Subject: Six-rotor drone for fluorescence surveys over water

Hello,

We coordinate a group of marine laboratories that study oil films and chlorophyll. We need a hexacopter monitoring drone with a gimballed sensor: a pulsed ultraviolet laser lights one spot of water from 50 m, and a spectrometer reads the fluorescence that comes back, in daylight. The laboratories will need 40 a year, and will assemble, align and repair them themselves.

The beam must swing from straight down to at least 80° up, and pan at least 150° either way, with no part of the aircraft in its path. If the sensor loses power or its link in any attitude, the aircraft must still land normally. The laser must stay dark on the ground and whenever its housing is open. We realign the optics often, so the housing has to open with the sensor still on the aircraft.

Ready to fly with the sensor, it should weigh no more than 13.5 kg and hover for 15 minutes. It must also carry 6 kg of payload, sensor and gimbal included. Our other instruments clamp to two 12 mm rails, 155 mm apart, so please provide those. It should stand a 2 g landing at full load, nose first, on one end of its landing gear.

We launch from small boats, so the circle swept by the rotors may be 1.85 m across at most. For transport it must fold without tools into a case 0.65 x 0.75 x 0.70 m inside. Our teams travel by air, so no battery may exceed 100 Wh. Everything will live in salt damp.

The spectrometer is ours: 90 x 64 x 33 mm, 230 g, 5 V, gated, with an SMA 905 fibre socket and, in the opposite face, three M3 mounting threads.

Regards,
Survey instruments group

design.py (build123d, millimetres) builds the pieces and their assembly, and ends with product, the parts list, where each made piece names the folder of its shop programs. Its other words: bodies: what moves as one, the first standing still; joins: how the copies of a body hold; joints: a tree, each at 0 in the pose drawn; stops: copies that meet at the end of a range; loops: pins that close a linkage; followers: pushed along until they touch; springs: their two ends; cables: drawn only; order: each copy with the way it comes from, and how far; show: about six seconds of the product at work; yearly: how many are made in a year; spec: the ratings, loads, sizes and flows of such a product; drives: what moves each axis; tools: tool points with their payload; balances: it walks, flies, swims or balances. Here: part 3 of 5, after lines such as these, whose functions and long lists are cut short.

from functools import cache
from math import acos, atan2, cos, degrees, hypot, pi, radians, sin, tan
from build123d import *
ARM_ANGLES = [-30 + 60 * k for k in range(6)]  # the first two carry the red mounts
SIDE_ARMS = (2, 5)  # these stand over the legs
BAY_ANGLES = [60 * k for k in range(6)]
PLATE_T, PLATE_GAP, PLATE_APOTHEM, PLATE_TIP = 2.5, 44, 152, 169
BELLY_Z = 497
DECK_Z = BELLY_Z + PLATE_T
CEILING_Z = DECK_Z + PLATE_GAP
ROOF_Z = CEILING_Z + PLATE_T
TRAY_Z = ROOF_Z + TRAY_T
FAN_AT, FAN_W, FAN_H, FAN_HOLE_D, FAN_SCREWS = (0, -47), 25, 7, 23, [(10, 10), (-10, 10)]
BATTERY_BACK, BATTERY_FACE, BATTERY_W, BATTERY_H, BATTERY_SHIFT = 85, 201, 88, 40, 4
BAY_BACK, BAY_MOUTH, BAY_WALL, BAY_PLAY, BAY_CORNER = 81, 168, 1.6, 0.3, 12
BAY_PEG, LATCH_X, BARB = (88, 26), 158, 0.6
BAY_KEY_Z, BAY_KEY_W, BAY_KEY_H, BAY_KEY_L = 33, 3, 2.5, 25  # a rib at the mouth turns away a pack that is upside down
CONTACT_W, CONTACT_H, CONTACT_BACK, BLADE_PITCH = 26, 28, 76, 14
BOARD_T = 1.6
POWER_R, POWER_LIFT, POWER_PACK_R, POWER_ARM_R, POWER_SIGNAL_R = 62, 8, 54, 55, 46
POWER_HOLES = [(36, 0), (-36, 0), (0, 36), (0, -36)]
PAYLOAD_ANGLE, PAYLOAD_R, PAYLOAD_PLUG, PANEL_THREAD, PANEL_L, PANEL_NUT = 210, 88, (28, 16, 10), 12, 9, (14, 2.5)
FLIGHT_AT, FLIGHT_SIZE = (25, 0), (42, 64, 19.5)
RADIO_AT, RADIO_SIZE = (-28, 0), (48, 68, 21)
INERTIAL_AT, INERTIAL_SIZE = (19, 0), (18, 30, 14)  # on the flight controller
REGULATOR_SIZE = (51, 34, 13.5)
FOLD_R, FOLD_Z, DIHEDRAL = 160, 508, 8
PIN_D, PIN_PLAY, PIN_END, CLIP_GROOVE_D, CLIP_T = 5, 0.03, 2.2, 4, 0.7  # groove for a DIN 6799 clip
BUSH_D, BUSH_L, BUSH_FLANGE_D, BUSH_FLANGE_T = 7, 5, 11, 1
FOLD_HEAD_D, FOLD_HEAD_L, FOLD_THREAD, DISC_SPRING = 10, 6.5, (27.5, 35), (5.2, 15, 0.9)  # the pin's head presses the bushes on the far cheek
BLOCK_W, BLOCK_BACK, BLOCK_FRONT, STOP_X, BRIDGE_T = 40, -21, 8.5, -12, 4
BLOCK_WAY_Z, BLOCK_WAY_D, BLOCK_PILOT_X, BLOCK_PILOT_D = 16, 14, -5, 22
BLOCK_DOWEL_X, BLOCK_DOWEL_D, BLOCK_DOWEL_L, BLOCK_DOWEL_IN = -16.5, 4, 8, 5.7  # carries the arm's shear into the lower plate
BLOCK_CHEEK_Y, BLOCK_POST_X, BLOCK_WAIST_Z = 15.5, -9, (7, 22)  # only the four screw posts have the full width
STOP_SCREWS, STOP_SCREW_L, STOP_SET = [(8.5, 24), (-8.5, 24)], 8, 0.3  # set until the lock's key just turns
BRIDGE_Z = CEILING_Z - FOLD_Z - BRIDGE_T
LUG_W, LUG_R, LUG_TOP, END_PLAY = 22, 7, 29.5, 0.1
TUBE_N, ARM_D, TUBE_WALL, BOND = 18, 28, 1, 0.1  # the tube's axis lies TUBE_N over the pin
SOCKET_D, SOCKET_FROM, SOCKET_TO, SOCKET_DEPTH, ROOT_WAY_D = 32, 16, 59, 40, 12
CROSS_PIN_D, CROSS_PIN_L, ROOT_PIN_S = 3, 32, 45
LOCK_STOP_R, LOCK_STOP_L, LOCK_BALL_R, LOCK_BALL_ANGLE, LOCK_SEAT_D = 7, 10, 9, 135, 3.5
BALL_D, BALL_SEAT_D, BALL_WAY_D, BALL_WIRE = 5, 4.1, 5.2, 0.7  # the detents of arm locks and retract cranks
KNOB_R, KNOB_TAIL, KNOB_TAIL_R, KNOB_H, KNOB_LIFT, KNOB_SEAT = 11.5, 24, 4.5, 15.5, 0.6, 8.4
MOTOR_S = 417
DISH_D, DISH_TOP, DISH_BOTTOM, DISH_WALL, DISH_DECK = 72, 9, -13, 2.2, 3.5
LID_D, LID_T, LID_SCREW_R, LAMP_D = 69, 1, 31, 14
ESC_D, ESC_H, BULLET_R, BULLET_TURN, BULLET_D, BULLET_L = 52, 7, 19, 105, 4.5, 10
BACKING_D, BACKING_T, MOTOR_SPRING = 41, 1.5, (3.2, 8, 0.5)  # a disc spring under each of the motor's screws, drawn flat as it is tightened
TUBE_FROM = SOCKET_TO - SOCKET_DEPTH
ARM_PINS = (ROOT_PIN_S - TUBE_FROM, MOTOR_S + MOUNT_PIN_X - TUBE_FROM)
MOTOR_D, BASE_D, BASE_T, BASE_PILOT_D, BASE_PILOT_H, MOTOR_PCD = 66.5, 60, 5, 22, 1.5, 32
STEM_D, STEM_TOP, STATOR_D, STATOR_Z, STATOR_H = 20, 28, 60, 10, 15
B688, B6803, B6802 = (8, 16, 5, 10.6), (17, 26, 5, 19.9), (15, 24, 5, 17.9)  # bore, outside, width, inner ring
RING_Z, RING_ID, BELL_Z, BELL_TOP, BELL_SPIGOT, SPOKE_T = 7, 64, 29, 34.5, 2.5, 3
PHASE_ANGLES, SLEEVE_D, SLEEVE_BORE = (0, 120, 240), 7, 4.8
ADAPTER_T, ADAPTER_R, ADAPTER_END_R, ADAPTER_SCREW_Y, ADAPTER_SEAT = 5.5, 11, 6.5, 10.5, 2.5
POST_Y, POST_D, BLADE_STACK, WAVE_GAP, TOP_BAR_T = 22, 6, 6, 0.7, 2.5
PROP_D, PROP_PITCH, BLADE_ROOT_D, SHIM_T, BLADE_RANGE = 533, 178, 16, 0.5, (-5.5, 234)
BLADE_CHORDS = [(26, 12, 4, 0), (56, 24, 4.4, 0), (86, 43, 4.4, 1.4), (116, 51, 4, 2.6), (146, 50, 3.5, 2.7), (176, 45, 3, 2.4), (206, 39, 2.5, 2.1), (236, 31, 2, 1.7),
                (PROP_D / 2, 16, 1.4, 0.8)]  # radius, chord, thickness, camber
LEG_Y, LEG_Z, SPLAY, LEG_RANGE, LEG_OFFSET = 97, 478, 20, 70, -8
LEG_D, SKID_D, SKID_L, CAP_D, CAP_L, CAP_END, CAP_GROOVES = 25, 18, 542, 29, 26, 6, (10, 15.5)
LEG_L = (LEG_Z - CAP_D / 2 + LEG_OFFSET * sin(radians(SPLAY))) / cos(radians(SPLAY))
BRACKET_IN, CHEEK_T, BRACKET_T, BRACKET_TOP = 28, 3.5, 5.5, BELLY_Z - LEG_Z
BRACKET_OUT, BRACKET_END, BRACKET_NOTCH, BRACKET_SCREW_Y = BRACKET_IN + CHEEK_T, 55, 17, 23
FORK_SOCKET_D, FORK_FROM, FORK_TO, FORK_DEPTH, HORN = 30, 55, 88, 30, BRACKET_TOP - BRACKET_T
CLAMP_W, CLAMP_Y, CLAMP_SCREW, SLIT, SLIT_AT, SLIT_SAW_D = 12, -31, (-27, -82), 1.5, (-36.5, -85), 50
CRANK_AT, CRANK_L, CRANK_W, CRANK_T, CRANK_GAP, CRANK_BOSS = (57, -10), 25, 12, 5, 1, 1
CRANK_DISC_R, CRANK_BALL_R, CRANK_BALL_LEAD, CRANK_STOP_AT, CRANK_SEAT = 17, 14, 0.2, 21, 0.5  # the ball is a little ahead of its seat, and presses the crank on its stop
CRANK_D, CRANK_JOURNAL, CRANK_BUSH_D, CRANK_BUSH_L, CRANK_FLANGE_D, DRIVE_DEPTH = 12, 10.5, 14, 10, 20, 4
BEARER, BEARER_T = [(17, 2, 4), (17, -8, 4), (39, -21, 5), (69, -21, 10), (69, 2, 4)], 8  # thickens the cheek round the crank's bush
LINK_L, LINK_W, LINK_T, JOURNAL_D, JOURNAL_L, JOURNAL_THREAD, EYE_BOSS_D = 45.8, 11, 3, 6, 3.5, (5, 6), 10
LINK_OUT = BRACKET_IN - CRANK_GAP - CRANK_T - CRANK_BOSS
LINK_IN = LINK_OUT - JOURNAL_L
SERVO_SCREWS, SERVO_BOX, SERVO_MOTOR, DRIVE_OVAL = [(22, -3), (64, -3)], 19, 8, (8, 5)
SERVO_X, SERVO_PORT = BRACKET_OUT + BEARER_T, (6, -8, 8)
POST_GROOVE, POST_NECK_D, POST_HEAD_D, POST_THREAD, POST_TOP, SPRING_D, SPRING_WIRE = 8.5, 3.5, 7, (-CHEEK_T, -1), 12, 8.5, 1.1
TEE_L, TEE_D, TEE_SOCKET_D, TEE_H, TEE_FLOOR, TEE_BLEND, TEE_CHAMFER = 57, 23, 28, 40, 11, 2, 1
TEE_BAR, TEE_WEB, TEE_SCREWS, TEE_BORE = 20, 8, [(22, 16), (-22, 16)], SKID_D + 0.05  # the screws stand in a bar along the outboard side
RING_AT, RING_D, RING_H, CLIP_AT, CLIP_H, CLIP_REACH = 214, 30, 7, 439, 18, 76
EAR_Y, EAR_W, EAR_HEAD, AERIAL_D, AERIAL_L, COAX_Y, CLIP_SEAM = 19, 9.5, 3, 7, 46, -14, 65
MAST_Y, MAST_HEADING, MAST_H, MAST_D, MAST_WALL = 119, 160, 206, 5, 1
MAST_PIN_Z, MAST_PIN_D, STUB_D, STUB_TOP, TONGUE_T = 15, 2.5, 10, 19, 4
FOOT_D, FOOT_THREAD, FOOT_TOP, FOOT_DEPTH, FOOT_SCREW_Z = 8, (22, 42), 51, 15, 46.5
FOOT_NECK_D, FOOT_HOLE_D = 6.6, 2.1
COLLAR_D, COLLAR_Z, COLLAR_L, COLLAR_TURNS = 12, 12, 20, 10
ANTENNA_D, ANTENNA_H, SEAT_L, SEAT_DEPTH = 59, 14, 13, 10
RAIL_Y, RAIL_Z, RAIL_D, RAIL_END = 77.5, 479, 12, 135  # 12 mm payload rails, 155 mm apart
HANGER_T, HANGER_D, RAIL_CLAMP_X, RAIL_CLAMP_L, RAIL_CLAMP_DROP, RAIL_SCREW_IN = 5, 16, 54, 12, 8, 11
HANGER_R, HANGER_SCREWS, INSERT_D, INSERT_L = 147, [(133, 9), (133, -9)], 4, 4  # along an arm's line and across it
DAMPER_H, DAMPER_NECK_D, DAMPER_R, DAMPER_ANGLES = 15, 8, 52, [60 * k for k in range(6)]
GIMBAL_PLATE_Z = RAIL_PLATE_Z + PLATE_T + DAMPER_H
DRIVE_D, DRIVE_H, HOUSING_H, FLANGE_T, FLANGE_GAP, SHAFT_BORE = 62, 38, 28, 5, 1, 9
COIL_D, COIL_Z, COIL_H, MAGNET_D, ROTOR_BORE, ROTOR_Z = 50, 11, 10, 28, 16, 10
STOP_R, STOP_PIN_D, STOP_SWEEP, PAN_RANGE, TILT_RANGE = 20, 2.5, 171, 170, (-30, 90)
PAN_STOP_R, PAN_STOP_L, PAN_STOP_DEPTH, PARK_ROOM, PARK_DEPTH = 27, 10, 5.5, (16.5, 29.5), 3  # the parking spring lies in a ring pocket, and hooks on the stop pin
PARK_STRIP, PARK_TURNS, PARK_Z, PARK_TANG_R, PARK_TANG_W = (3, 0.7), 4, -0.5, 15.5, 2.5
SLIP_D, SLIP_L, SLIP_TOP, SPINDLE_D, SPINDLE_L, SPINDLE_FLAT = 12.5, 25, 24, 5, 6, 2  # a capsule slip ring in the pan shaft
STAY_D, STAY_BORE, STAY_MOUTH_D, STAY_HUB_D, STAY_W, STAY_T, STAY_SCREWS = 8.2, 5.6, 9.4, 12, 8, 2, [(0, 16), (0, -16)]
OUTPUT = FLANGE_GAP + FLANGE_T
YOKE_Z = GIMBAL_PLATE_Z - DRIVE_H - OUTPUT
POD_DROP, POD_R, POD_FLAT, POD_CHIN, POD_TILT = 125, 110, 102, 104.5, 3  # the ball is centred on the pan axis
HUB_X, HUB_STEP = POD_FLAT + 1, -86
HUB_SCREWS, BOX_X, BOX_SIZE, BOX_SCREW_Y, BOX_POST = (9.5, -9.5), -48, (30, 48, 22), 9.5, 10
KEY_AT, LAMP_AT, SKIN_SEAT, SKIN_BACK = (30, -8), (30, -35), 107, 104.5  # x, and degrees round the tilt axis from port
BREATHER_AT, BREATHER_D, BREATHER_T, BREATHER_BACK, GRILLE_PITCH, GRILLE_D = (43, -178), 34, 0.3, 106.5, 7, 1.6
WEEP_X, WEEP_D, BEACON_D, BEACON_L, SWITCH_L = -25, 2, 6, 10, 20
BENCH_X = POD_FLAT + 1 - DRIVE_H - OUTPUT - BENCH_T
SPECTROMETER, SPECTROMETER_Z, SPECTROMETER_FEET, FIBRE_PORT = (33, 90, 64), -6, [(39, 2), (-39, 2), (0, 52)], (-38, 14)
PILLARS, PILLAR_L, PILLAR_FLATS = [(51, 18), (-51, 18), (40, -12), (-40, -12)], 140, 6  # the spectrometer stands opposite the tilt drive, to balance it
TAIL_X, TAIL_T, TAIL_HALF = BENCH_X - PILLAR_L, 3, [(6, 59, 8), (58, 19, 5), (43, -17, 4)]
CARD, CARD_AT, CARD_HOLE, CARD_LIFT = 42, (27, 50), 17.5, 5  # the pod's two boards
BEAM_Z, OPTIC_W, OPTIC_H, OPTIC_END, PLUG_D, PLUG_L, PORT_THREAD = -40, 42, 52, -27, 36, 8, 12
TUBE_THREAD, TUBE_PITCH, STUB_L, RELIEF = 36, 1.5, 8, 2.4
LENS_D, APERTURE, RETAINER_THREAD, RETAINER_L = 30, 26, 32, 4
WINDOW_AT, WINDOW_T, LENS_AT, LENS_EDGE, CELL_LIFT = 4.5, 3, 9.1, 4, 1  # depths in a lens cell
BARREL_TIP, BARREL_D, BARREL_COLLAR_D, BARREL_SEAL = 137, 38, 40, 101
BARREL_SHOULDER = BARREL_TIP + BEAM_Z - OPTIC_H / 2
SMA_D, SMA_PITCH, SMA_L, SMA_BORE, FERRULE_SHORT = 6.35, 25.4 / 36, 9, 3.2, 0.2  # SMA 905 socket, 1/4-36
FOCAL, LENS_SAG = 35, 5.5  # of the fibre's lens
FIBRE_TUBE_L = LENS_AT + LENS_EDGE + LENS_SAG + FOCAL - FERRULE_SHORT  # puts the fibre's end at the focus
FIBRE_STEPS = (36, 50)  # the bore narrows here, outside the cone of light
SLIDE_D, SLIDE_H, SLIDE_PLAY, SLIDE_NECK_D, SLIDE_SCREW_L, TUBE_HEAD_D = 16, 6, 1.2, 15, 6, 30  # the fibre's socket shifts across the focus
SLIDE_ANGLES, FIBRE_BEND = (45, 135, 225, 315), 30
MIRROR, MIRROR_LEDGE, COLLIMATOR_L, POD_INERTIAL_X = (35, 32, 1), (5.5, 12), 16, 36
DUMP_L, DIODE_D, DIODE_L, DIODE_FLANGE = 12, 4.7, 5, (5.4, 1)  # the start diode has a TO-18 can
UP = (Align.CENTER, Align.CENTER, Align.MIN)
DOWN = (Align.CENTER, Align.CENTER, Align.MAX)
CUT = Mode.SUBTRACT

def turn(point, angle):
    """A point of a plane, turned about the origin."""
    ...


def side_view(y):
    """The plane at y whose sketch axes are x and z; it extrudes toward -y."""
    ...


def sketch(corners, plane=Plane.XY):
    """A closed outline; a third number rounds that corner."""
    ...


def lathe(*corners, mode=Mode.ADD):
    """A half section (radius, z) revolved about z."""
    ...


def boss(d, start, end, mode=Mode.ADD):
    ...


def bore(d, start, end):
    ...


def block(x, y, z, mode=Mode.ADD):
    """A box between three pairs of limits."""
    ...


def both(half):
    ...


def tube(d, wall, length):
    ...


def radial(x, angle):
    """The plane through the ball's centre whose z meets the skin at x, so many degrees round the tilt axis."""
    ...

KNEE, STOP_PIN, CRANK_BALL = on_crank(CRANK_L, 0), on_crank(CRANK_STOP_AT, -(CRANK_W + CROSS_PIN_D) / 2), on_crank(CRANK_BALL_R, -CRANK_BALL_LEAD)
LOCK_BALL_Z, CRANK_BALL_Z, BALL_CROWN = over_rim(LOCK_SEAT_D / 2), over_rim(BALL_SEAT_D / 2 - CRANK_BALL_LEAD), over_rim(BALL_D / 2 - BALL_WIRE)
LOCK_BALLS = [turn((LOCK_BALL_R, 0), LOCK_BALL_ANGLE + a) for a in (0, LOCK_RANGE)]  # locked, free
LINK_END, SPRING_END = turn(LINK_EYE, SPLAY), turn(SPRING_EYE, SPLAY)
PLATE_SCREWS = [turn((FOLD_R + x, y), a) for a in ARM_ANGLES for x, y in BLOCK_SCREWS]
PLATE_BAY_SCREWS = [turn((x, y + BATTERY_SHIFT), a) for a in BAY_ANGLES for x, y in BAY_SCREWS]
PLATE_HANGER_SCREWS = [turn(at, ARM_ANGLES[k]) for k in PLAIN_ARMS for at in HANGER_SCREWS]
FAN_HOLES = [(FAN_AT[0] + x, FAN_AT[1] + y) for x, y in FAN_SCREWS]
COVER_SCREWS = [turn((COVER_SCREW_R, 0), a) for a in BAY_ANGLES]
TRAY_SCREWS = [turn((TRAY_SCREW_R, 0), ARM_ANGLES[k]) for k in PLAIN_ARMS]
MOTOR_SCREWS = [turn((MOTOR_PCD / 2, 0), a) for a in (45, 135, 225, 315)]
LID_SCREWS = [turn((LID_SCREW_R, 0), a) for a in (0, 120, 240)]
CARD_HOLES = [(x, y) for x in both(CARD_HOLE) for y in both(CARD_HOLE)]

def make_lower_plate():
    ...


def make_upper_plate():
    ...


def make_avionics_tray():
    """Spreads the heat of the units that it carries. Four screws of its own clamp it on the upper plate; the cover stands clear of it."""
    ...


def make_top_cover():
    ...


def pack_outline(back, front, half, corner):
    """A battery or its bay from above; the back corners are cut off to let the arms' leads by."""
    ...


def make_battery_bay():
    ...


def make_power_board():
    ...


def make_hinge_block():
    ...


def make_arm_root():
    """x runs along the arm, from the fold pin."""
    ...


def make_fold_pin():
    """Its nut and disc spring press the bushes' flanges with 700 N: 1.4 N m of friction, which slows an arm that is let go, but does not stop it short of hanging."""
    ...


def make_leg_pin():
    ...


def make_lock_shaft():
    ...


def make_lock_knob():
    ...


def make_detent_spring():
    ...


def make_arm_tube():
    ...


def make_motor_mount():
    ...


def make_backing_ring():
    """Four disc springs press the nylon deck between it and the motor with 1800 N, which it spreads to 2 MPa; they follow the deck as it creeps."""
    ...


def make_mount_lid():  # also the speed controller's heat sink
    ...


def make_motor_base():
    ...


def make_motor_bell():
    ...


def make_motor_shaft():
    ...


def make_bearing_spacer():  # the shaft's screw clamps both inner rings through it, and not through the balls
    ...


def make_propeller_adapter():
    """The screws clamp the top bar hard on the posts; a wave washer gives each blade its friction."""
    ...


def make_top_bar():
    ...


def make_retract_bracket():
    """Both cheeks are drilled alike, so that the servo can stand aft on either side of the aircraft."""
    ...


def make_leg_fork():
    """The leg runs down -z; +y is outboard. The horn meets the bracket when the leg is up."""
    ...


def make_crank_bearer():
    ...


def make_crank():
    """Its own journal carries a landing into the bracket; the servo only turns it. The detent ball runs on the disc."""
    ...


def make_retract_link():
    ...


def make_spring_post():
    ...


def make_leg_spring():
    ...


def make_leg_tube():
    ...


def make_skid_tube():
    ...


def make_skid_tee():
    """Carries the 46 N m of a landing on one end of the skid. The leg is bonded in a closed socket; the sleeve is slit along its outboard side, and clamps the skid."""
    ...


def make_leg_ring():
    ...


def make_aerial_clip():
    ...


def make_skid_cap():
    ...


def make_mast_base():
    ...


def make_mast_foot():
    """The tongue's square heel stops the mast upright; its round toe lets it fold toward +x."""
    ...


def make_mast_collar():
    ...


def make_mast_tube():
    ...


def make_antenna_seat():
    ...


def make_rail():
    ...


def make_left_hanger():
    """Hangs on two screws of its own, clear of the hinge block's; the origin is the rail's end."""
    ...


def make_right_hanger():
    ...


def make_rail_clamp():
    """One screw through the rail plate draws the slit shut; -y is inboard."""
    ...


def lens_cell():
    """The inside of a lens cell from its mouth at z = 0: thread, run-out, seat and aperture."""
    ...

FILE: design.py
def make_lens_barrel():
    """z runs up from the tip."""
    r, collar, thread = BARREL_D / 2, BARREL_COLLAR_D / 2, TUBE_THREAD / 2
    chin, seal, shoulder = BARREL_TIP - POD_CHIN - 0.5, BARREL_TIP - BARREL_SEAL, BARREL_SHOULDER
    groove = lambda z, width, depth: [(r, z - width / 2), (r - depth, z - width / 2), (r - depth, z + width / 2), (r, z + width / 2)]
    with BuildPart() as p:
        lathe(*lens_cell()[::-1], (r - 0.5, 0), (r, 0.5), *groove(11, 1.5, 0.7), *groove(20, 1.5, 0.7), (r, 22), (collar, 23), (collar, chin), (r, chin), *groove(seal, 2.7, 1.5),
              *groove((seal + shoulder) / 2 + 1, shoulder - seal - 8, 2), (r, shoulder), (thread - 1, shoulder), (thread - 1, shoulder + RELIEF), (thread, shoulder + RELIEF), (thread, shoulder + STUB_L - 1), (thread - 1, shoulder + STUB_L),
              (15.5, shoulder + STUB_L), (15.5, 20), (APERTURE / 2, 20))
    return p.part


def make_fibre_tube():
    r, thread, head, top, mouth = BARREL_D / 2, TUBE_THREAD / 2, TUBE_HEAD_D / 2, FIBRE_TUBE_L, RETAINER_THREAD / 2 + 0.2
    shoulder, end, room, wide = -CELL_LIFT, -CELL_LIFT - STUB_L, SLIDE_D / 2 + SLIDE_PLAY, FIBRE_STEPS[0]
    with BuildPart() as p:
        lathe(*lens_cell()[::-1], (mouth, -0.2), (mouth, end), (thread - 1, end), (thread, end + 1), (thread, shoulder - RELIEF), (thread - 1, shoulder - RELIEF),
              (thread - 1, shoulder), (r, shoulder), (r, 15), (head, 19), (head, top + 0.5), (head - 0.5, top + 1), (room, top + 1), (room, top - SLIDE_H), (6, top - SLIDE_H),
              (6, wide), (APERTURE / 2, wide))
        for a in SLIDE_ANGLES:
            bore(3, (0, 0, top - SLIDE_H / 2), (*turn((head, 0), a), top - SLIDE_H / 2))
    return p.part


def make_fibre_slide():
    """Four set screws shift and lock it: 34 mrad each way in both axes, 14 mrad a turn, against a field of 9 mrad each way."""
    r, neck, nose, narrow = SLIDE_D / 2, SLIDE_NECK_D / 2, SMA_D / 2, FIBRE_STEPS[1] - FIBRE_TUBE_L
    with BuildPart() as p:
        lathe((3, -SLIDE_H), (r, -SLIDE_H), (r, 1.4 - SLIDE_H), (neck, 1.4 - SLIDE_H), (neck, 0), (nose - 0.55, 0), (nose - 0.55, 1.5), (nose, 1.5), (nose, SMA_L - 0.5),
              (nose - 0.5, SMA_L), (SMA_BORE / 2, SMA_L), (SMA_BORE / 2, narrow), (3, narrow))
    return p.part


def make_retaining_ring():
    r = RETAINER_THREAD / 2
    with BuildPart() as p:
        lathe((APERTURE / 2, 0), (r - 0.6, 0), (r, 0.6), (r, RETAINER_L - 0.6), (r - 0.6, RETAINER_L), (APERTURE / 2, RETAINER_L))
        block(both(r), both(0.8), (0, 1), CUT)  # for the spanner
    return p.part


def make_beam_dump():
    """Takes the light that leaks through the dichroic plate; the start diode in its floor sees each pulse leave."""
    r, seat = PORT_THREAD / 2, (DIODE_D + 0.1) / 2
    with BuildPart() as p:
        lathe((4, -3.5), (r - 0.4, -3.5), (r, -3.1), (r, -1), (r - 0.4, -1), (r - 0.4, 0), (8, 0), (8, DUMP_L - 0.5), (7.5, DUMP_L), (seat, DUMP_L), (seat, 6), (4, 6))
    return p.part


def pod_card():
    with BuildPart() as p:
        with BuildSketch():
            RectangleRounded(CARD, CARD, 3)
            with Locations(*CARD_HOLES):
                Circle(2.7 / 2, mode=CUT)
        extrude(amount=BOARD_T)
    return p.part


def make_laser_driver():
    return pod_card()


def make_sensor_board():
    return pod_card()


# ================================================================ standard parts
@cache
def screw(d, length, head_d, head_h, crown_d, key):
    """The head bears on z = 0; the shank points down."""
    r, rim = d / 2, 0.25 if crown_d < 0.6 * head_d else head_h - (head_d - crown_d) / 2
    with BuildPart() as p:
        shoulder = [(0.42 * head_d, 0.6 * head_h)] if crown_d < 0.6 * head_d else []
        lathe((0, -length), (0.76 * r, -length), (r, 0.24 * r - length), (r, 0), (head_d / 2, 0), (head_d / 2, rim), *shoulder, (crown_d / 2, head_h), (0, head_h))
        with BuildSketch(Plane.XY.offset(head_h)):
            RegularPolygon(key / 2, 6, major_radius=False)
        extrude(amount=-0.55 * head_h, mode=CUT)
    return p.part


def cap_screw(d, length):
    head = {2: 3.8, 2.5: 4.5, 3: 5.5}[d]
    return screw(d, length, head, d, 0.9 * head, {2: 1.5, 2.5: 2, 3: 2.5}[d])

def button_screw(d, length):
    return screw(d, length, 1.9 * d, 0.55 * d, 0.9 * d, {2.5: 1.5, 3: 2, 4: 2.5, 5: 3}[d])


@cache
def tapping_screw(d, length):
    head, high = 1.9 * d, 0.83 * d
    with BuildPart() as p:
        lathe((0, -length), (0.1 * d, -length), (d / 2, 0.8 * d - length), (d / 2, 0), (head / 2, 0), (head / 2, 0.58 * high), (0.33 * head, high), (0, high))
        for x, y in ((0.25 * head, 0.1 * d), (0.1 * d, 0.25 * head)):
            block(both(x), both(y), (high / 2, high), CUT)
    return p.part


def set_screw(d, length):
    with BuildPart() as p:
        lathe((0, -length), (0.38 * d, -length), (d / 2, 0.12 * d - length), (d / 2, 0), (0, 0))
        with BuildSketch():
            RegularPolygon(d / 4, 6, major_radius=False)
        extrude(amount=-d / 2, mode=CUT)
    return p.part


def shoulder_screw():
    (d, length), r = JOURNAL_THREAD, JOURNAL_D / 2 - 0.02
    with BuildPart() as p:
        lathe((0, -length), (d / 2, -length), (d / 2, 0), (r, 0), (r, JOURNAL_L), (5, JOURNAL_L), (5, JOURNAL_L + 2), (0, JOURNAL_L + 2))
        with BuildSketch(Plane.XY.offset(JOURNAL_L + 2)):
            RegularPolygon(1.5, 6, major_radius=False)
        extrude(amount=-2, mode=CUT)
    return p.part


def hex_part(d, flats, height, crown=0):
    """A tapped spacer, or with a crown a nylon-insert nut."""
    with BuildPart() as p:
        with BuildSketch():
            RegularPolygon(flats / 2, 6, major_radius=False)
        extrude(amount=height)
        if crown:
            boss(0.94 * flats, (0, 0, height), (0, 0, height + crown))
        bore(d, (0, 0, 0), (0, 0, height + crown))
    return p.part


def press_nut():
    with BuildPart() as p:
        lathe((1.5, -0.9), (2.1, -0.9), (2.1, 0), (3.15, 0), (3.15, 1.5), (1.5, 1.5))
    return p.part


def heat_insert():
    with BuildPart() as p:
        lathe((1.5, -INSERT_L), (INSERT_D / 2, -INSERT_L), (INSERT_D / 2, 0), (1.5, 0))
    return p.part


@cache
def ring(inside, outside, height):
    return tube(outside, (outside - inside) / 2, height)


@cache
def dowel(d, length):
    with BuildPart() as p:
        Cylinder(d / 2, length, align=UP)
        chamfer(p.edges().filter_by(GeomType.CIRCLE), d / 10)
    return p.part


def e_clip():
    with BuildPart() as p:
        add(ring(CLIP_GROOVE_D, 9, CLIP_T))
        extrude(sketch([(0, -1.7), (5, -1.7), (5, 1.7), (0, 1.7)]), CLIP_T, mode=CUT)
    return p.part


def flanged_bush(inside=PIN_D, outside=BUSH_D, length=BUSH_L, flange=BUSH_FLANGE_D):
    r = (outside + 0.04) / 2  # sold oversize for an H7 hole
    with BuildPart() as p:
        lathe((inside / 2, -length), (r, -length), (r, 0), (flange / 2, 0), (flange / 2, BUSH_FLANGE_T), (inside / 2, BUSH_FLANGE_T))
    return p.part


def steel_ball():
    with BuildPart() as p:
        Sphere(BALL_D / 2)
    return p.part


def make_root_grommet():
    """Cut on the slant: its lip covers the edge that the leads bend over, and its top clears the lock's key."""
    with BuildPart() as p:
        with Locations(Plane.YZ.offset(-9.5)):
            add(ring(ROOT_WAY_D - 1, ROOT_WAY_D - BOND, TUBE_FROM + 9.5))
        extrude(sketch([(-9.5, -1), (-4, 3), (-4, ROOT_WAY_D), (-9.5, ROOT_WAY_D)], Plane.XZ), ROOT_WAY_D, both=True, mode=CUT)
    return p.part


def make_pod_pillar():
    with BuildPart() as p:
        with BuildSketch():
            RegularPolygon(PILLAR_FLATS / 2, 6, major_radius=False)
        extrude(amount=PILLAR_L)
        bore(3, (0, 0, 0), (0, 0, 8))
        bore(3, (0, 0, PILLAR_L - 8), (0, 0, PILLAR_L))
    return p.part


def inner_ring(size):
    return ring(size[0], size[3], size[2])


def outer_ring(size):
    return ring(size[3] + 0.2, size[1], size[2])


def o_ring(inside, cord):
    with BuildPart() as p:
        Torus((inside + cord) / 2, cord / 2)
    return p.part


# ================================================================ bought units
def make_battery():
    half, mid = BATTERY_W / 2, PLATE_GAP / 2
    low, high = mid - BATTERY_H / 2, mid + BATTERY_H / 2
    with BuildPart() as p:
        shape = pack_outline(BATTERY_BACK, BATTERY_FACE, half, BAY_CORNER - 2)
        extrude(sketch([(*c, 4) if c[0] == BATTERY_FACE else c for c in shape], Plane.XY.offset(low)), BATTERY_H)
        extrude(sketch([(BAY_MOUTH + 1, low), (BATTERY_FACE, low), (BATTERY_FACE, low + 2.5)], Plane.XZ), BATTERY_W, both=True, mode=CUT)
        for side in (1, -1):  # sprung latches and their buttons
            extrude(sketch([(LATCH_X - 4.5, side * half), (LATCH_X, side * (half + BAY_PLAY + BARB)), (LATCH_X, side * half)], Plane.XY.offset(mid - 6)), 12)
            with BuildSketch(side_view(side * half)):
                with Locations((BATTERY_FACE - 16, mid + 1)):
                    RectangleRounded(17, 28, 5)
                    RectangleRounded(13, 24, 3, mode=CUT)
            extrude(amount=1.5, both=True, mode=CUT)
        with BuildSketch(Plane.YZ.offset(BATTERY_FACE)):  # four charge lamps and the button
            with Locations(*[(-27 + 9.3 * k, mid + 1) for k in range(4)]):
                SlotOverall(11, 3, rotation=90)
            with Locations((21, mid + 1)):
                Circle(10.5)
                Circle(7.5, mode=CUT)
        extrude(amount=-1.5, mode=CUT)
        for y in both(BLADE_PITCH / 2):
            block((BATTERY_BACK, BATTERY_BACK + 9), (y - 0.6, y + 0.6), (mid - 8, mid + 2), CUT)
        block((BATTERY_BACK, BAY_MOUTH), (half - BAY_KEY_H, half), (BAY_KEY_Z - 0.5, BAY_KEY_Z + BAY_KEY_W + 0.5), CUT)  # keyway
    return p.part


def make_battery_contact():
    mid = PLATE_GAP / 2
    with BuildPart() as p:
        block((CONTACT_BACK, BATTERY_BACK - 0.3), both(CONTACT_W / 2 + 2), (0, CONTACT_H))
        for side in (1, -1):
            block((BAY_BACK - 0.1, BAY_BACK + 2.1), (side * CONTACT_W / 2, side * CONTACT_W), (0, CONTACT_H), CUT)
            block((BAY_BACK, BATTERY_BACK + 8), (side * BLADE_PITCH / 2 - 0.6, side * BLADE_PITCH / 2 + 0.6), (mid - 7.5, mid + 1.5))
    return p.part


def case(size):
    """A cased electronic unit, standing on z = 0."""
    with BuildPart() as p:
        with BuildSketch():
            RectangleRounded(*size[:2], min(3, min(size[:2]) / 4))
        extrude(amount=size[2])
        chamfer(p.faces().sort_by(Axis.Z)[-1].edges(), min(1, size[2] / 5))
    return p.part


def make_arm_plug():  # a mated pair of XT30 plugs
    with BuildPart() as p:
        extrude(sketch([(-2.6, -5.1), (2.6, -5.1), (2.6, 5.1, 2), (-2.6, 5.1, 2)]), 17)
    return p.part


def make_speed_controller():
    with BuildPart() as p:
        lathe((0, -LID_T - 1), (LAMP_D / 2, -LID_T - 1, 1), (LAMP_D / 2, 0), (ESC_D / 2, 0), (ESC_D / 2, ESC_H), (0, ESC_H))
        block((-ESC_D, -ESC_D / 2 + 9), both(ESC_D), (3, ESC_H), CUT)
        for a in PHASE_ANGLES:  # bullet sockets, with the motor's plugs in them
            boss(BULLET_D, *[turn((BULLET_R, y, ESC_H + 2), a + BULLET_TURN) for y in (0, BULLET_L)])
    return p.part


def make_fan():
    with BuildPart() as p:
        with BuildSketch():
            RectangleRounded(FAN_W, FAN_W, 2)
            Circle(FAN_HOLE_D / 2, mode=CUT)
            with Locations(*FAN_SCREWS):
                Circle(2.8 / 2, mode=CUT)
            Circle(6.5)
        extrude(amount=FAN_H)
        with PolarLocations(0, 2, angular_range=180):
            block(both(FAN_W / 2 - 0.5), both(0.8), (0, 1))
    return p.part


def make_payload_plug():  # a bulkhead socket with its plug in it, under z = 0; the plug leaves toward -x
    length, width, height = PAYLOAD_PLUG
    with BuildPart() as p:
        block((-length / 4, length / 4), both(width / 2), (-height, 0))
        block((-0.75 * length, 0), both(width / 2 - 1.5), (1 - height, -1))
        boss(PANEL_THREAD, (0, 0, 0), (0, 0, PANEL_L))
    return p.part


def panel_part(d, length, flange_d, flange_h):
    """A key switch, its flange bears on z = 0."""
    with BuildPart() as p:
        lathe((0, -length), (d / 2, -length), (d / 2, 0), (flange_d / 2, 0), (flange_d / 2, flange_h - 0.5), (flange_d / 2 - 0.5, flange_h), (0, flange_h))
    return p.part


def make_key_switch():
    with BuildPart() as p:
        add(panel_part(PANEL_THREAD, SWITCH_L, 15, 2.5))
        block(both(2.5), both(0.7), (-8, 2.5), CUT)
    return p.part


def disc(d, height):
    with BuildPart() as p:
        Cylinder(d / 2, height, align=UP)
    return p.part


def make_motor_stator():
    with BuildPart() as p:
        add(ring(STEM_D, STATOR_D, STATOR_H))
        with BuildSketch(Plane.XY.offset(-2.5)):  # one coil on each tooth
            with PolarLocations(22, 18):
                Rectangle(12, 4.6)
        extrude(amount=STATOR_H + 5)
    return p.part


def make_slip_ring():
    with BuildPart() as p:
        lathe((0, SLIP_TOP - SLIP_L), (SLIP_D / 2, SLIP_TOP - SLIP_L), (SLIP_D / 2, SLIP_TOP), (0, SLIP_TOP))
        bore(SPINDLE_D + 0.1, (0, 0, SLIP_TOP - SLIP_L + 2), (0, 0, SLIP_TOP))
    return p.part


def make_slip_spindle():
    with BuildPart() as p:
        boss(SPINDLE_D, (0, 0, SLIP_TOP - SLIP_L + 2), (0, 0, SLIP_TOP + SPINDLE_L))
        block((-SPINDLE_D, -SPINDLE_FLAT), both(SPINDLE_D), (SLIP_TOP + 0.5, SLIP_TOP + SPINDLE_L), CUT)
    return p.part


def make_parking_spring():
    """A flat spiral, slack at pan 0, from a rolled tang to an eye."""
    (width, t), halves = PARK_STRIP, 2 * PARK_TURNS
    eye = STOP_PIN_D / 2 + 0.05
    first, last = PARK_ROOM[0] + t, PAN_STOP_R - eye - t / 2
    step = (last - first) / halves
    with BuildPart() as p:
        with BuildSketch(Plane.XY.offset(PARK_Z)):
            for k in range(halves):
                with BuildSketch(Plane.XY):
                    with Locations((-step / 2 * (-1) ** k, 0)):
                        Circle(first + (k + 0.5) * step + t / 2)
                        Circle(first + (k + 0.5) * step - t / 2, mode=CUT)
                    Rectangle(DRIVE_D, DRIVE_D, align=(Align.CENTER, (Align.MAX, Align.MIN)[k % 2]), mode=CUT)
            SlotCenterPoint(((PARK_TANG_R + first) / 2, 0), (PARK_TANG_R + 0.1, 0), PARK_TANG_W - 0.1)
            with Locations((PAN_STOP_R, 0)):
                Circle(eye + t)
                Circle(eye, mode=CUT)
        extrude(amount=width)
    return p.part


def make_drive_stator():
    with BuildPart() as p:
        add(ring(MAGNET_D + 1, COIL_D - 0.04, COIL_H))
        with BuildSketch(Plane.XY.offset(-3)):
            with PolarLocations(19, 12):
                Rectangle(7, 7)
        extrude(amount=COIL_H + 6)
    return p.part


def make_magnet_ring():
    with BuildPart() as p:
        lathe((RING_ID / 2, RING_Z), (MOTOR_D / 2, RING_Z), (MOTOR_D / 2, BELL_Z), (RING_ID / 2, BELL_Z), (RING_ID / 2, STATOR_Z + STATOR_H + 1),
              (STATOR_D / 2 + 0.3, STATOR_Z + STATOR_H + 1), (STATOR_D / 2 + 0.3, STATOR_Z - 1), (RING_ID / 2, STATOR_Z - 1))
    return p.part


def make_blade(hand):
    """Runs along +x from its pivot; hand 1 turns anticlockwise seen from above."""
    with BuildPart() as p:
        for radius, chord, thick, camber in BLADE_CHORDS:
            twist = min(degrees(atan2(PROP_PITCH, 2 * pi * radius)), 0.6 * (radius - BLADE_CHORDS[0][0]))
            with BuildSketch(Plane.YZ.offset(radius - POST_Y)):
                with BuildLine():
                    foil = [turn((hand * x * chord, y), hand * twist) for x, y in ((0.5, 0), (0.15, camber + 0.55 * thick), (-0.5, 0), (0.15, camber - 0.35 * thick))]
                    Spline(*foil[:3])
                    Spline(*foil[2:], foil[0])
                make_face()
        loft()
        boss(BLADE_ROOT_D, (0, 0, SHIM_T - BLADE_STACK / 2), (0, 0, BLADE_STACK / 2 - WAVE_GAP))
        Cylinder(POST_D / 2, 2 * BLADE_STACK, mode=CUT)
    return p.part


def make_right_servo():
    """+z leads away from the cheek; x and y are the bracket's y and z."""
    with BuildPart() as p:
        extrude(sketch([(14, -37, 4), (70, -37, 4), (70, 2, 4), (14, 2, 4)]), SERVO_BOX)
        extrude(sketch([(24, -37, 3), (70, -37, 4), (70, -16, 3), (24, -16, 3)], Plane.XY.offset(SERVO_BOX)), SERVO_MOTOR)
        block((SERVO_PORT[0], 14), (SERVO_PORT[1] - 4, SERVO_PORT[1] + 4), (SERVO_PORT[2] - 3, SERVO_PORT[2] + 3))  # its keyed socket, with the plug in it
        boss(CRANK_BUSH_D - 0.05, (*CRANK_AT, -1.3), (*CRANK_AT, 0))
        bore(DRIVE_OVAL[0] + 1.2, (*CRANK_AT, -2), (*CRANK_AT, 6))
        for x, y in SERVO_SCREWS:
            bore(3.2, (x, y, 0), (x, y, SERVO_BOX))
    return p.part


def make_left_servo():
    with BuildPart() as p:
        add(make_right_servo())
        mirror(about=Plane.XY, mode=Mode.REPLACE)
    return p.part


def make_servo_output():  # from its shoulder
    with BuildPart() as p:
        Cylinder(DRIVE_OVAL[0] / 2 + 0.55, CRANK_GAP + CHEEK_T + BEARER_T - CRANK_JOURNAL + 6, align=DOWN)
        with BuildSketch():
            SlotOverall(*DRIVE_OVAL)
        extrude(amount=DRIVE_DEPTH - 0.2)
        bore(3, (0, 0, -4), (0, 0, DRIVE_DEPTH))
    return p.part


def make_antenna():
    r = ANTENNA_D / 2
    with BuildPart() as p:
        lathe((0, 0), (r, 0, 3.5), (r, ANTENNA_H - 4, 4), (r / 3, ANTENNA_H, 40), (0, ANTENNA_H))
    return p.part


def make_damper():
    neck, mid = DAMPER_NECK_D / 2, DAMPER_H / 2
    half = [(5.5, -PLATE_T - 1.5), (5.5, -PLATE_T), (neck, -PLATE_T), (neck, 0), (6, 0), (6, 1.5)]
    with BuildPart() as p:
        lathe((2, -PLATE_T - 1.5), *half, (9.5, mid, 6), *[(r, DAMPER_H - z) for r, z in half[::-1]], (2, DAMPER_H + PLATE_T + 1.5))
    return p.part


def make_gimbal_controller():
    with BuildPart() as p:
        block(both(12.5), both(20), (0, BOARD_T))
        block((3.5, 12), both(6), (-3, 0))
        for y in both(BOX_SCREW_Y):
            bore(3.2, (0, y, 0), (0, y, BOARD_T))
        for y in (-16, 0, 16):
            block(both(3), (y - 2.5, y + 2.5), (BOARD_T, BOARD_T + 1))
    return p.part


def make_fibre_lens():  # an asphere, drawn with an arc
    with BuildPart() as p:
        with BuildSketch(Plane.XZ):
            with BuildLine():
                Polyline((0, LENS_EDGE + LENS_SAG), (0, 0), (LENS_D / 2, 0), (LENS_D / 2, LENS_EDGE), (APERTURE / 2 - 0.2, LENS_EDGE))
                TangentArc((0, LENS_EDGE + LENS_SAG), (APERTURE / 2 - 0.2, LENS_EDGE), tangent=(1, 0))
            make_face()
        revolve(axis=Axis.Z)
    return p.part


def make_objective():  # focuses on the water 50 m below; its 0.005 mm of bulge is drawn flat
    with BuildPart() as p:
        Cylinder(LENS_D / 2, LENS_EDGE, align=UP)
    return p.part


def pane(x, y, t):
    with BuildPart() as p:
        Box(x, y, t)
    return p.part


def make_window():
    with BuildPart() as p:
        Cylinder(LENS_D / 2, WINDOW_T, align=UP)
    return p.part


def make_collimator():
    with BuildPart() as p:
        lathe((3, -3.5), (PORT_THREAD / 2, -3.5), (PORT_THREAD / 2, 0), (8, 0), (8, COLLIMATOR_L), (PORT_THREAD / 2, COLLIMATOR_L), (PORT_THREAD / 2, COLLIMATOR_L - 5), (0, COLLIMATOR_L - 5), (0, -2), (3, -2))
    return p.part


def make_laser():
    with BuildPart() as p:
        lathe((0, -4), (PORT_THREAD / 2, -4), (PORT_THREAD / 2, 0), (9, 0), (9, 26, 1), (0, 26))
    return p.part


def make_spectrometer():
    """Stands on z = 0; x and y are the pod's y and z."""
    depth, half, low, high = SPECTROMETER[0], SPECTROMETER[1] / 2, SPECTROMETER_Z, SPECTROMETER_Z + SPECTROMETER[2]
    with BuildPart() as p:
        extrude(sketch([(-half, low, 2), (half, low, 2), (half, high - 18, 2), (half - 18, high, 2), (18 - half, high, 2), (-half, high - 18, 2)]), depth)
        boss(SMA_D, (*FIBRE_PORT, depth), (*FIBRE_PORT, depth + SMA_L))
        bore(SMA_BORE, (*FIBRE_PORT, depth), (*FIBRE_PORT, depth + SMA_L))
        for x, y in SPECTROMETER_FEET:
            bore(3, (x, y, 0), (x, y, 7))
    return p.part


def make_fibre_plug():  # SMA 905, from the end of the socket
    with BuildPart() as p:
        lathe((0, FERRULE_SHORT - SMA_L), (1.58, FERRULE_SHORT - SMA_L), (1.58, 0), (SMA_D / 2, 0), (SMA_D / 2, -5), (4.4, -5), (4.4, 4), (2.5, 4), (1.8, 16), (0, 16))
    return p.part


# ================================================================ places
FLIP, TO_X, TO_Y = Rot(180, 0, 0), Rot(0, 90, 0), Rot(-90, 0, 0)
SIX, TWO, SIGNS = range(6), range(2), (1, -1)
STATION = [Rot(0, 0, a) * Pos(FOLD_R, 0, FOLD_Z) for a in ARM_ANGLES]
ARM = [at * Rot(0, -DIHEDRAL, 0) for at in STATION]
MOUNT = [at * Pos(MOTOR_S, 0, TUBE_N) for at in ARM]
MOTOR = [at * Pos(0, 0, DISH_TOP) for at in MOUNT]
ADAPTER = [at * Pos(0, 0, BELL_TOP) for at in MOTOR]
BLADE = [at * Pos(0, side * POST_Y, ADAPTER_T + BLADE_STACK / 2) * Rot(0, 0, 180) for at in ADAPTER for side in SIGNS]
KNOB = [at * Pos(0, 0, ROOF_Z - FOLD_Z + KNOB_LIFT) for at in STATION]
BAY = [Rot(0, 0, a) * Pos(0, BATTERY_SHIFT, DECK_Z) for a in BAY_ANGLES]
POWER_TOP = DECK_Z + POWER_LIFT + BOARD_T
HIP = [Rot(0, 0, 180 * j) * Pos(0, LEG_Y, LEG_Z) for j in TWO]  # left, right
AFT = (-1, 1)  # the way along each hip's x in which the servo stands
LEG = [at * Rot(SPLAY, 0, 0) for at in HIP]
TEE = [at * Pos(0, LEG_OFFSET, -LEG_L) for at in LEG]
RING = [at * Pos(0, LEG_OFFSET, -RING_AT) for at in LEG]
CLIP = [at * Pos(0, LEG_OFFSET, -CLIP_AT) for at in LEG]
MAST = Pos(0, MAST_Y, ROOF_Z) * Rot(0, 0, MAST_HEADING)
YOKE_AT = Pos(0, 0, YOKE_Z)
POD = Pos(0, 0, YOKE_Z - POD_DROP) * Rot(POD_TILT, 0, 0)
DRIVE = [Pos(0, 0, YOKE_Z + OUTPUT), Pos(HUB_X - DRIVE_H, 0, YOKE_Z - POD_DROP) * TO_X]  # pan, tilt
SHAFT = [DRIVE[0], DRIVE[1] * Rot(0, 0, POD_TILT - 90)]
HUB = YOKE_AT * Plane((HUB_X, 0, -POD_DROP), x_dir=(0, 0, 1), z_dir=(1, 0, 0)).location
BENCH = POD * Plane.YZ.offset(BENCH_X).location
INBOARD = POD * Plane((BENCH_X, 0, 0), x_dir=(0, -1, 0), z_dir=(-1, 0, 0)).location  # the bench's inner face
LASER_CARD, SENSOR_CARD = (INBOARD * Pos(-side * CARD_AT[0], CARD_AT[1], CARD_LIFT) for side in SIGNS)
OPTIC = POD * Pos(0, 0, BEAM_Z)
DUMP = OPTIC * Pos(0, -OPTIC_W / 2, 0) * TO_Y * FLIP
SEAT = OPTIC * Pos(OPTIC_END, 0, 0) * TO_X * Rot(0, 0, -45)
CELL = [POD * Pos(0, 0, -BARREL_TIP), OPTIC * Pos(0, 0, OPTIC_H / 2 + CELL_LIFT)]  # barrel, fibre tube
TAIL = POD * Plane.YZ.offset(TAIL_X).location  # the tail plate's inner face
TAIL_BACK = TAIL * Pos(0, 0, -TAIL_T)
FIBRE_END = [CELL[1] * Pos(0, 0, FIBRE_TUBE_L + SMA_L), TAIL * Pos(*FIBRE_PORT, SPECTROMETER[0] + SMA_L)]
KEY, BEACON, BREATHER = (POD * radial(*place).location for place in (KEY_AT, LAMP_AT, BREATHER_AT))
PAYLOAD = Rot(0, 0, PAYLOAD_ANGLE) * Pos(PAYLOAD_R, 0, BELLY_Z)


def abeam(j, x, at, way, toward=None):
    """A place on retract j: x aft of the middle, at (y, z) from the pivot, its z pointing aft (1) or forward (-1), its x toward a second point."""
    x_dir = (0, toward[0] - at[0], toward[1] - at[1]) if toward else (0, 1, 0)
    return HIP[j] * Plane((AFT[j] * x, *at), x_dir=x_dir, z_dir=(AFT[j] * way, 0, 0)).location


CRANK = [abeam(j, BRACKET_IN - CRANK_GAP, CRANK_AT, -1, KNEE) for j in TWO]
DETENT = [at * Pos(*LOCK_BALLS[0], LOCK_BALL_Z - KNOB_LIFT) for at in KNOB] + [abeam(j, BRACKET_IN - CRANK_GAP + CRANK_BALL_Z, CRANK_BALL, 1) for j in TWO]
SPRING_X = -(LUG_W / 2 + POST_GROOVE)
SPRING = [abeam(j, SPRING_X, SPRING_END, 1, SERVO_SCREWS[1]) * TO_X * Pos(0, 0, POST_NECK_D / 2) for j in TWO]


def copies(piece, places):
    return [at * piece for at in places]


def on(frames, *moves):
    """Each move in each frame."""
    return [frame * move for frame in frames for move in moves]


def spots(points, z, then=Location()):
    return [Pos(x, y, z) * then for x, y in points]


if __name__ == "__main__":
    mount, lid, blade, right_hanger = make_motor_mount(), make_mount_lid(), [make_blade(hand) for hand in SIGNS], make_right_hanger()
    lens_parts = [Pos(0, 0, WINDOW_AT), Pos(0, 0, (WINDOW_AT + WINDOW_T + LENS_AT) / 2), Pos(0, 0, LENS_AT), Pos(0, 0, WINDOW_AT - RETAINER_L)]
    feet = lambda side: [xy for i, xy in enumerate(PLATE_SCREWS) if (i // 2 in SIDE_ARMS) == side]
    motor_bearings = on(MOTOR, Location(), Pos(0, 0, STEM_TOP - B688[2]))
    assembly = Compound(children=[
        Pos(0, 0, BELLY_Z) * make_lower_plate(),  # Lower plate-1
        Pos(0, 0, CEILING_Z) * make_upper_plate(),  # Upper plate-1
        Pos(0, 0, ROOF_Z) * make_top_cover(),  # Top cover-1
        *copies(press_nut(), spots(COVER_SCREWS + TRAY_SCREWS, CEILING_Z, FLIP) + spots(STAY_SCREWS, GIMBAL_PLATE_Z, FLIP)),  # Press nut
        *copies(button_screw(3, 6), spots(COVER_SCREWS, ROOF_Z + 2)),  # Cover screw
        *copies(make_battery_bay(), BAY),  # Battery bay
        *copies(make_battery_contact(), BAY),  # Battery contact
        *copies(make_battery(), BAY),  # Battery
        *copies(tapping_screw(2.9, 9.5), spots(PLATE_BAY_SCREWS[1::2], BELLY_Z, FLIP) + spots(PLATE_BAY_SCREWS, ROOF_Z)),  # Bay screw
        Pos(0, 0, DECK_Z + POWER_LIFT) * make_power_board(),  # Power board-1
        *copies(hex_part(3, 5.5, POWER_LIFT), spots(POWER_HOLES, DECK_Z)),  # Board pillar
        *copies(button_screw(3, 6), spots(POWER_HOLES, BELLY_Z, FLIP)),  # Pillar screw
        *copies(button_screw(3, 5), spots(POWER_HOLES, POWER_TOP)),  # Power board screw
        *copies(make_arm_plug(), [Rot(0, 0, a) * Pos(POWER_ARM_R, 0, POWER_TOP) for a in ARM_ANGLES]),  # Arm plug
        PAYLOAD * make_payload_plug(),  # Payload plug-1
        *copies(hex_part(PANEL_THREAD, *PANEL_NUT), [PAYLOAD * Pos(0, 0, PLATE_T) * Rot(0, 0, 15), KEY * Pos(0, 0, SKIN_BACK) * FLIP]),  # Panel nut
        Pos(0, 0, ROOF_Z) * make_avionics_tray(),  # Avionics tray-1
        *copies(button_screw(3, 6), spots(TRAY_SCREWS, TRAY_Z)),  # Tray screw
        Pos(*FAN_AT, TRAY_Z) * make_fan(),  # Fan-1
        *copies(button_screw(2.5, 10), spots(FAN_HOLES, TRAY_Z + FAN_H)),  # Fan screw
        Pos(*FLIGHT_AT, TRAY_Z) * case(FLIGHT_SIZE),  # Flight controller-1
        Pos(*RADIO_AT, TRAY_Z) * case(RADIO_SIZE),  # Radio-1
        Pos(*INERTIAL_AT, TRAY_Z + FLIGHT_SIZE[2]) * case(INERTIAL_SIZE),  # Inertial unit-1
        Pos(0, 0, ROOF_Z) * FLIP * case(REGULATOR_SIZE),  # Regulator-1
        *copies(make_hinge_block(), STATION),  # Hinge block
        *copies(set_screw(4, STOP_SCREW_L), on(STATION, *[Pos(STOP_X - STOP_SCREW_L, y, z) * TO_X * FLIP for y, z in STOP_SCREWS])),  # Stop screw
        *copies(ring(BLOCK_WAY_D - 2, BLOCK_WAY_D - BOND, STOP_X - BLOCK_BACK - 0.5), on(STATION, Pos(BLOCK_BACK, 0, BLOCK_WAY_Z) * TO_X)),  # Block grommet
        *copies(button_screw(4, 10), spots(PLATE_SCREWS, ROOF_Z)),  # Upper block screw
        *copies(button_screw(4, 10), spots(feet(side=False), BELLY_Z, FLIP)),  # Lower block screw
        *copies(button_screw(4, 16), spots(feet(side=True), BELLY_Z - BRACKET_T, FLIP)),  # Bracket block screw
        *copies(dowel(BLOCK_DOWEL_D, BLOCK_DOWEL_L), on(STATION, Pos(BLOCK_DOWEL_X, 0, DECK_Z - FOLD_Z + BLOCK_DOWEL_IN - BLOCK_DOWEL_L))),  # Block dowel
        *copies(make_fold_pin(), on(STATION, Pos(0, -LUG_W / 2 - BUSH_FLANGE_T, 0) * TO_Y)),  # Fold pin
        *copies(ring(*DISC_SPRING), on(STATION, Pos(0, BLOCK_CHEEK_Y, 0) * TO_Y)),  # Fold spring
        *copies(hex_part(PIN_D, 8, 4.7, 1.5), on(STATION, Pos(0, BLOCK_CHEEK_Y + DISC_SPRING[2], 0) * TO_Y)),  # Fold nut
        *copies(make_lock_shaft(), on(STATION, Pos(0, 0, BRIDGE_Z))),  # Lock shaft
        *copies(dowel(STOP_PIN_D, LOCK_STOP_L), on(STATION, Pos(0, LOCK_STOP_R, BRIDGE_Z))),  # Lock stop
        *copies(steel_ball(), DETENT),  # Detent ball
        *copies(make_detent_spring(), on(DETENT, Pos(0, 0, BALL_CROWN))),  # Detent spring

        *copies(make_lock_knob(), KNOB),  # Lock knob
        *copies(button_screw(3, 8), on(KNOB, Pos(0, 0, KNOB_SEAT))),  # Knob screw
        *copies(make_arm_root(), ARM),  # Arm root
        *copies(flanged_bush(), on(ARM, *[Rot(0, 0, a) * Pos(0, LUG_W / 2, 0) * TO_Y for a in (0, 180)])),  # Arm bush
        *copies(make_root_grommet(), on(ARM, Pos(0, 0, TUBE_N))),  # Root grommet
        *copies(make_arm_tube(), on(ARM, Pos(TUBE_FROM, 0, TUBE_N) * TO_X)),  # Arm tube
        *copies(ring(1.6, CROSS_PIN_D + 0.04, CROSS_PIN_L), on(ARM, *[Pos(TUBE_FROM + s, -CROSS_PIN_L / 2, TUBE_N) * TO_Y for s in ARM_PINS])),  # Cross pin
        *copies(mount, MOUNT[:2]),  # Red motor mount
        *copies(mount, MOUNT[2:]),  # Motor mount
        *copies(lid, on(MOUNT[:2], Pos(0, 0, DISH_BOTTOM))),  # Red mount lid
        *copies(lid, on(MOUNT[2:], Pos(0, 0, DISH_BOTTOM))),  # Mount lid
        *copies(make_speed_controller(), on(MOUNT, Pos(0, 0, DISH_BOTTOM + LID_T))),  # Speed controller
        *copies(tapping_screw(2.2, 6.5), on(MOUNT, *spots(LID_SCREWS, DISH_BOTTOM, FLIP))),  # Lid screw
        *copies(make_motor_base(), MOTOR),  # Motor base
        *copies(make_backing_ring(), on(MOTOR, Pos(0, 0, -DISH_DECK - BACKING_T))),  # Backing ring
        *copies(ring(*MOTOR_SPRING), on(MOTOR, *spots(MOTOR_SCREWS, -DISH_DECK - BACKING_T, FLIP))),  # Motor spring
        *copies(button_screw(3, 10), on(MOTOR, *spots(MOTOR_SCREWS, -DISH_DECK - BACKING_T - MOTOR_SPRING[2], FLIP))),  # Motor screw
        *copies(make_motor_stator(), on(MOTOR, Pos(0, 0, STATOR_Z))),  # Motor stator
        *copies(outer_ring(B688), motor_bearings),  # Motor bearing outer
        *copies(inner_ring(B688), motor_bearings),  # Motor bearing inner
        *copies(make_bearing_spacer(), on(MOTOR, Pos(0, 0, B688[2]))),  # Bearing spacer
        *copies(make_motor_shaft(), MOTOR),  # Motor shaft
        *copies(ring(5.3, 10, 1), on(MOTOR, Pos(0, 0, -1))),  # Shaft washer
        *copies(button_screw(5, 8), on(MOTOR, Pos(0, 0, -1) * FLIP)),  # Shaft screw
        *copies(make_motor_bell(), MOTOR),  # Motor bell
        *copies(make_magnet_ring(), MOTOR),  # Magnet ring
        *copies(make_propeller_adapter(), ADAPTER),  # Propeller adapter
        *copies(cap_screw(3, 8), on(ADAPTER, *[Pos(0, y, ADAPTER_SEAT) for y in both(ADAPTER_SCREW_Y)])),  # Adapter screw
        *copies(ring(POST_D + 0.1, 12, SHIM_T), on(BLADE, Pos(0, 0, -BLADE_STACK / 2))),  # Blade shim
        *copies(ring(6.4, 12, WAVE_GAP), on(BLADE, Pos(0, 0, BLADE_STACK / 2 - WAVE_GAP))),  # Blade washer
        *copies(blade[0], [at for i, at in enumerate(BLADE) if i // 2 % 2 == 0]),  # Left blade
        *copies(blade[1], [at for i, at in enumerate(BLADE) if i // 2 % 2 == 1]),  # Right blade
        *copies(make_top_bar(), on(ADAPTER, Pos(0, 0, ADAPTER_T + BLADE_STACK))),  # Top bar
        *copies(button_screw(3, 10), on(BLADE, Pos(0, 0, BLADE_STACK / 2 + TOP_BAR_T))),  # Blade screw
        *copies(make_retract_bracket(), HIP),  # Retract bracket
        *copies(button_screw(4, 14), on(HIP, Pos(0, BRACKET_SCREW_Y, HORN) * FLIP)),  # Bracket screw
        *copies(hex_part(4, 7, 3.2, 1.8), on(HIP, Pos(0, BRACKET_SCREW_Y, DECK_Z - LEG_Z))),  # Bracket nut
        *copies(make_crank_bearer(), [HIP[0] * Plane.YZ.offset(-SERVO_X).location, HIP[1] * Plane.YZ.offset(BRACKET_OUT).location]),  # Crank bearer
        *copies(flanged_bush(CRANK_D, CRANK_BUSH_D, CRANK_BUSH_L, CRANK_FLANGE_D), [abeam(j, BRACKET_IN, CRANK_AT, -1) for j in TWO]),  # Crank bush
        HIP[0] * Plane.YZ.offset(-SERVO_X).location * make_left_servo(),  # Left servo-1
        HIP[1] * Plane.YZ.offset(SERVO_X).location * make_right_servo(),  # Right servo-1
        *copies(cap_screw(3, 30), [abeam(j, SERVO_X + SERVO_BOX, at, 1) for j in TWO for at in SERVO_SCREWS]),  # Servo screw
        CRANK[0] * Pos(0, 0, -CRANK_JOURNAL) * make_servo_output(),  # Left servo output-1
        CRANK[1] * Pos(0, 0, -CRANK_JOURNAL) * make_servo_output(),  # Right servo output-1
        *copies(make_crank(), CRANK),  # Crank
        *copies(button_screw(3, 12), on(CRANK, Pos(0, 0, CRANK_SEAT))),  # Crank screw
        *copies(dowel(CROSS_PIN_D, 8), [abeam(j, BRACKET_OUT, STOP_PIN, -1) for j in TWO]),  # Crank stop
        *copies(make_retract_link(), [abeam(j, LINK_IN + (JOURNAL_L - LINK_T) / 2, KNEE, 1, LINK_END) for j in TWO]),  # Retract link
        *copies(shoulder_screw(), [abeam(j, LINK_OUT, KNEE, -1) for j in TWO]),  # Knee screw
        *copies(shoulder_screw(), [abeam(j, LINK_IN, LINK_END, 1) for j in TWO]),  # Link screw
        *copies(make_spring_post(), [abeam(j, -BRACKET_IN, SERVO_SCREWS[1], 1) for j in TWO] + [abeam(j, -LUG_W / 2, SPRING_END, -1) for j in TWO]),  # Spring post
        *copies(make_leg_spring(), SPRING),  # Leg spring
        *copies(make_leg_pin(), [abeam(j, 0, (0, 0), 1) for j in TWO]),  # Leg pin
        *copies(e_clip(), [abeam(j, way * (BRACKET_OUT + 0.1), (0, 0), way, (0, 1)) for j in TWO for way in SIGNS]),  # Leg clip
        *copies(make_leg_fork(), LEG),  # Leg fork
        *copies(flanged_bush(), [abeam(j, way * (BRACKET_IN - BUSH_FLANGE_T - END_PLAY / 2), (0, 0), way) for j in TWO for way in SIGNS]),  # Leg bush
        *copies(cap_screw(3, 12), on(LEG, Pos(CLAMP_W / 2, *CLAMP_SCREW) * TO_X)),  # Fork screw
        *copies(make_leg_tube(), on(TEE, Pos(0, 0, TEE_FLOOR))),  # Leg tube
        *copies(make_leg_ring(), RING),  # Leg ring
        *copies(make_aerial_clip(), CLIP),  # Aerial clip
        *copies(tapping_screw(2.2, 9.5), on(RING, Pos(EAR_HEAD, -EAR_Y, 0) * TO_X) + on(CLIP, Pos(EAR_HEAD, EAR_Y, 0) * TO_X)),  # Band screw
        *copies(dowel(AERIAL_D, AERIAL_L - 1), on(CLIP, Pos(0, 1 - CLIP_REACH, 0) * TO_Y)),  # Aerial
        *copies(make_skid_tee(), TEE),  # Skid tee
        *copies(cap_screw(3, 16), on(TEE, *spots(TEE_SCREWS, TEE_WEB / 2))),  # Tee screw
        *copies(hex_part(3, 5.5, 2.4, 1.6), on(TEE, *spots(TEE_SCREWS, -TEE_WEB / 2, FLIP))),  # Tee nut
        *copies(make_skid_tube(), on(TEE, Pos(-SKID_L / 2, 0, 0) * TO_X)),  # Skid tube
        *copies(make_skid_cap(), on(TEE, *[Rot(0, 0, a) * Pos(SKID_L / 2 - CAP_L + CAP_END, 0, 0) * TO_X for a in (0, 180)])),  # Skid cap
        MAST * make_mast_base(),  # Mast base-1
        MAST * Pos(0, 0, -PLATE_T) * FLIP * button_screw(4, 8),  # Mast screw-1
        MAST * Pos(0, -4, MAST_PIN_Z) * TO_Y * dowel(MAST_PIN_D, 8),  # Mast pin-1
        MAST * make_mast_foot(),  # Mast foot-1
        MAST * Pos(0, 0, COLLAR_Z) * make_mast_collar(),  # Mast collar-1
        MAST * Pos(0, 0, FOOT_TOP - FOOT_DEPTH) * make_mast_tube(),  # Mast tube-1
        MAST * Pos(0, -FOOT_NECK_D / 2, FOOT_SCREW_Z) * TO_Y * FLIP * cap_screw(2, 10),  # Foot screw-1
        MAST * Pos(0, FOOT_NECK_D / 2, FOOT_SCREW_Z) * TO_Y * hex_part(2, 4, 1.6),  # Foot nut-1
        MAST * Pos(0, 0, MAST_H - ANTENNA_H - SEAT_L) * make_antenna_seat(),  # Antenna seat-1
        MAST * Pos(0, 0, MAST_H - ANTENNA_H) * make_antenna(),  # Antenna-1
        *copies(make_rail(), [Pos(-RAIL_END, y, RAIL_Z) * TO_X for y in both(RAIL_Y)]),  # Rail
        *copies(make_left_hanger(), [Rot(0, 0, a) * Pos(RAIL_END, RAIL_Y, RAIL_Z) for a in (0, 180)]),  # Left hanger
        *copies(right_hanger, [Rot(0, 0, a) * Pos(RAIL_END, -RAIL_Y, RAIL_Z) for a in (0, 180)]),  # Right hanger
        *copies(heat_insert(), spots(PLATE_HANGER_SCREWS, BELLY_Z)),  # Hanger insert
        *copies(button_screw(3, 6), spots(PLATE_HANGER_SCREWS, DECK_Z)),  # Hanger screw
        *copies(make_rail_clamp(), [Pos(x, y, RAIL_Z) * Rot(0, 0, 180 * (y < 0)) for y in both(RAIL_Y) for x in both(RAIL_CLAMP_X)]),  # Rail clamp
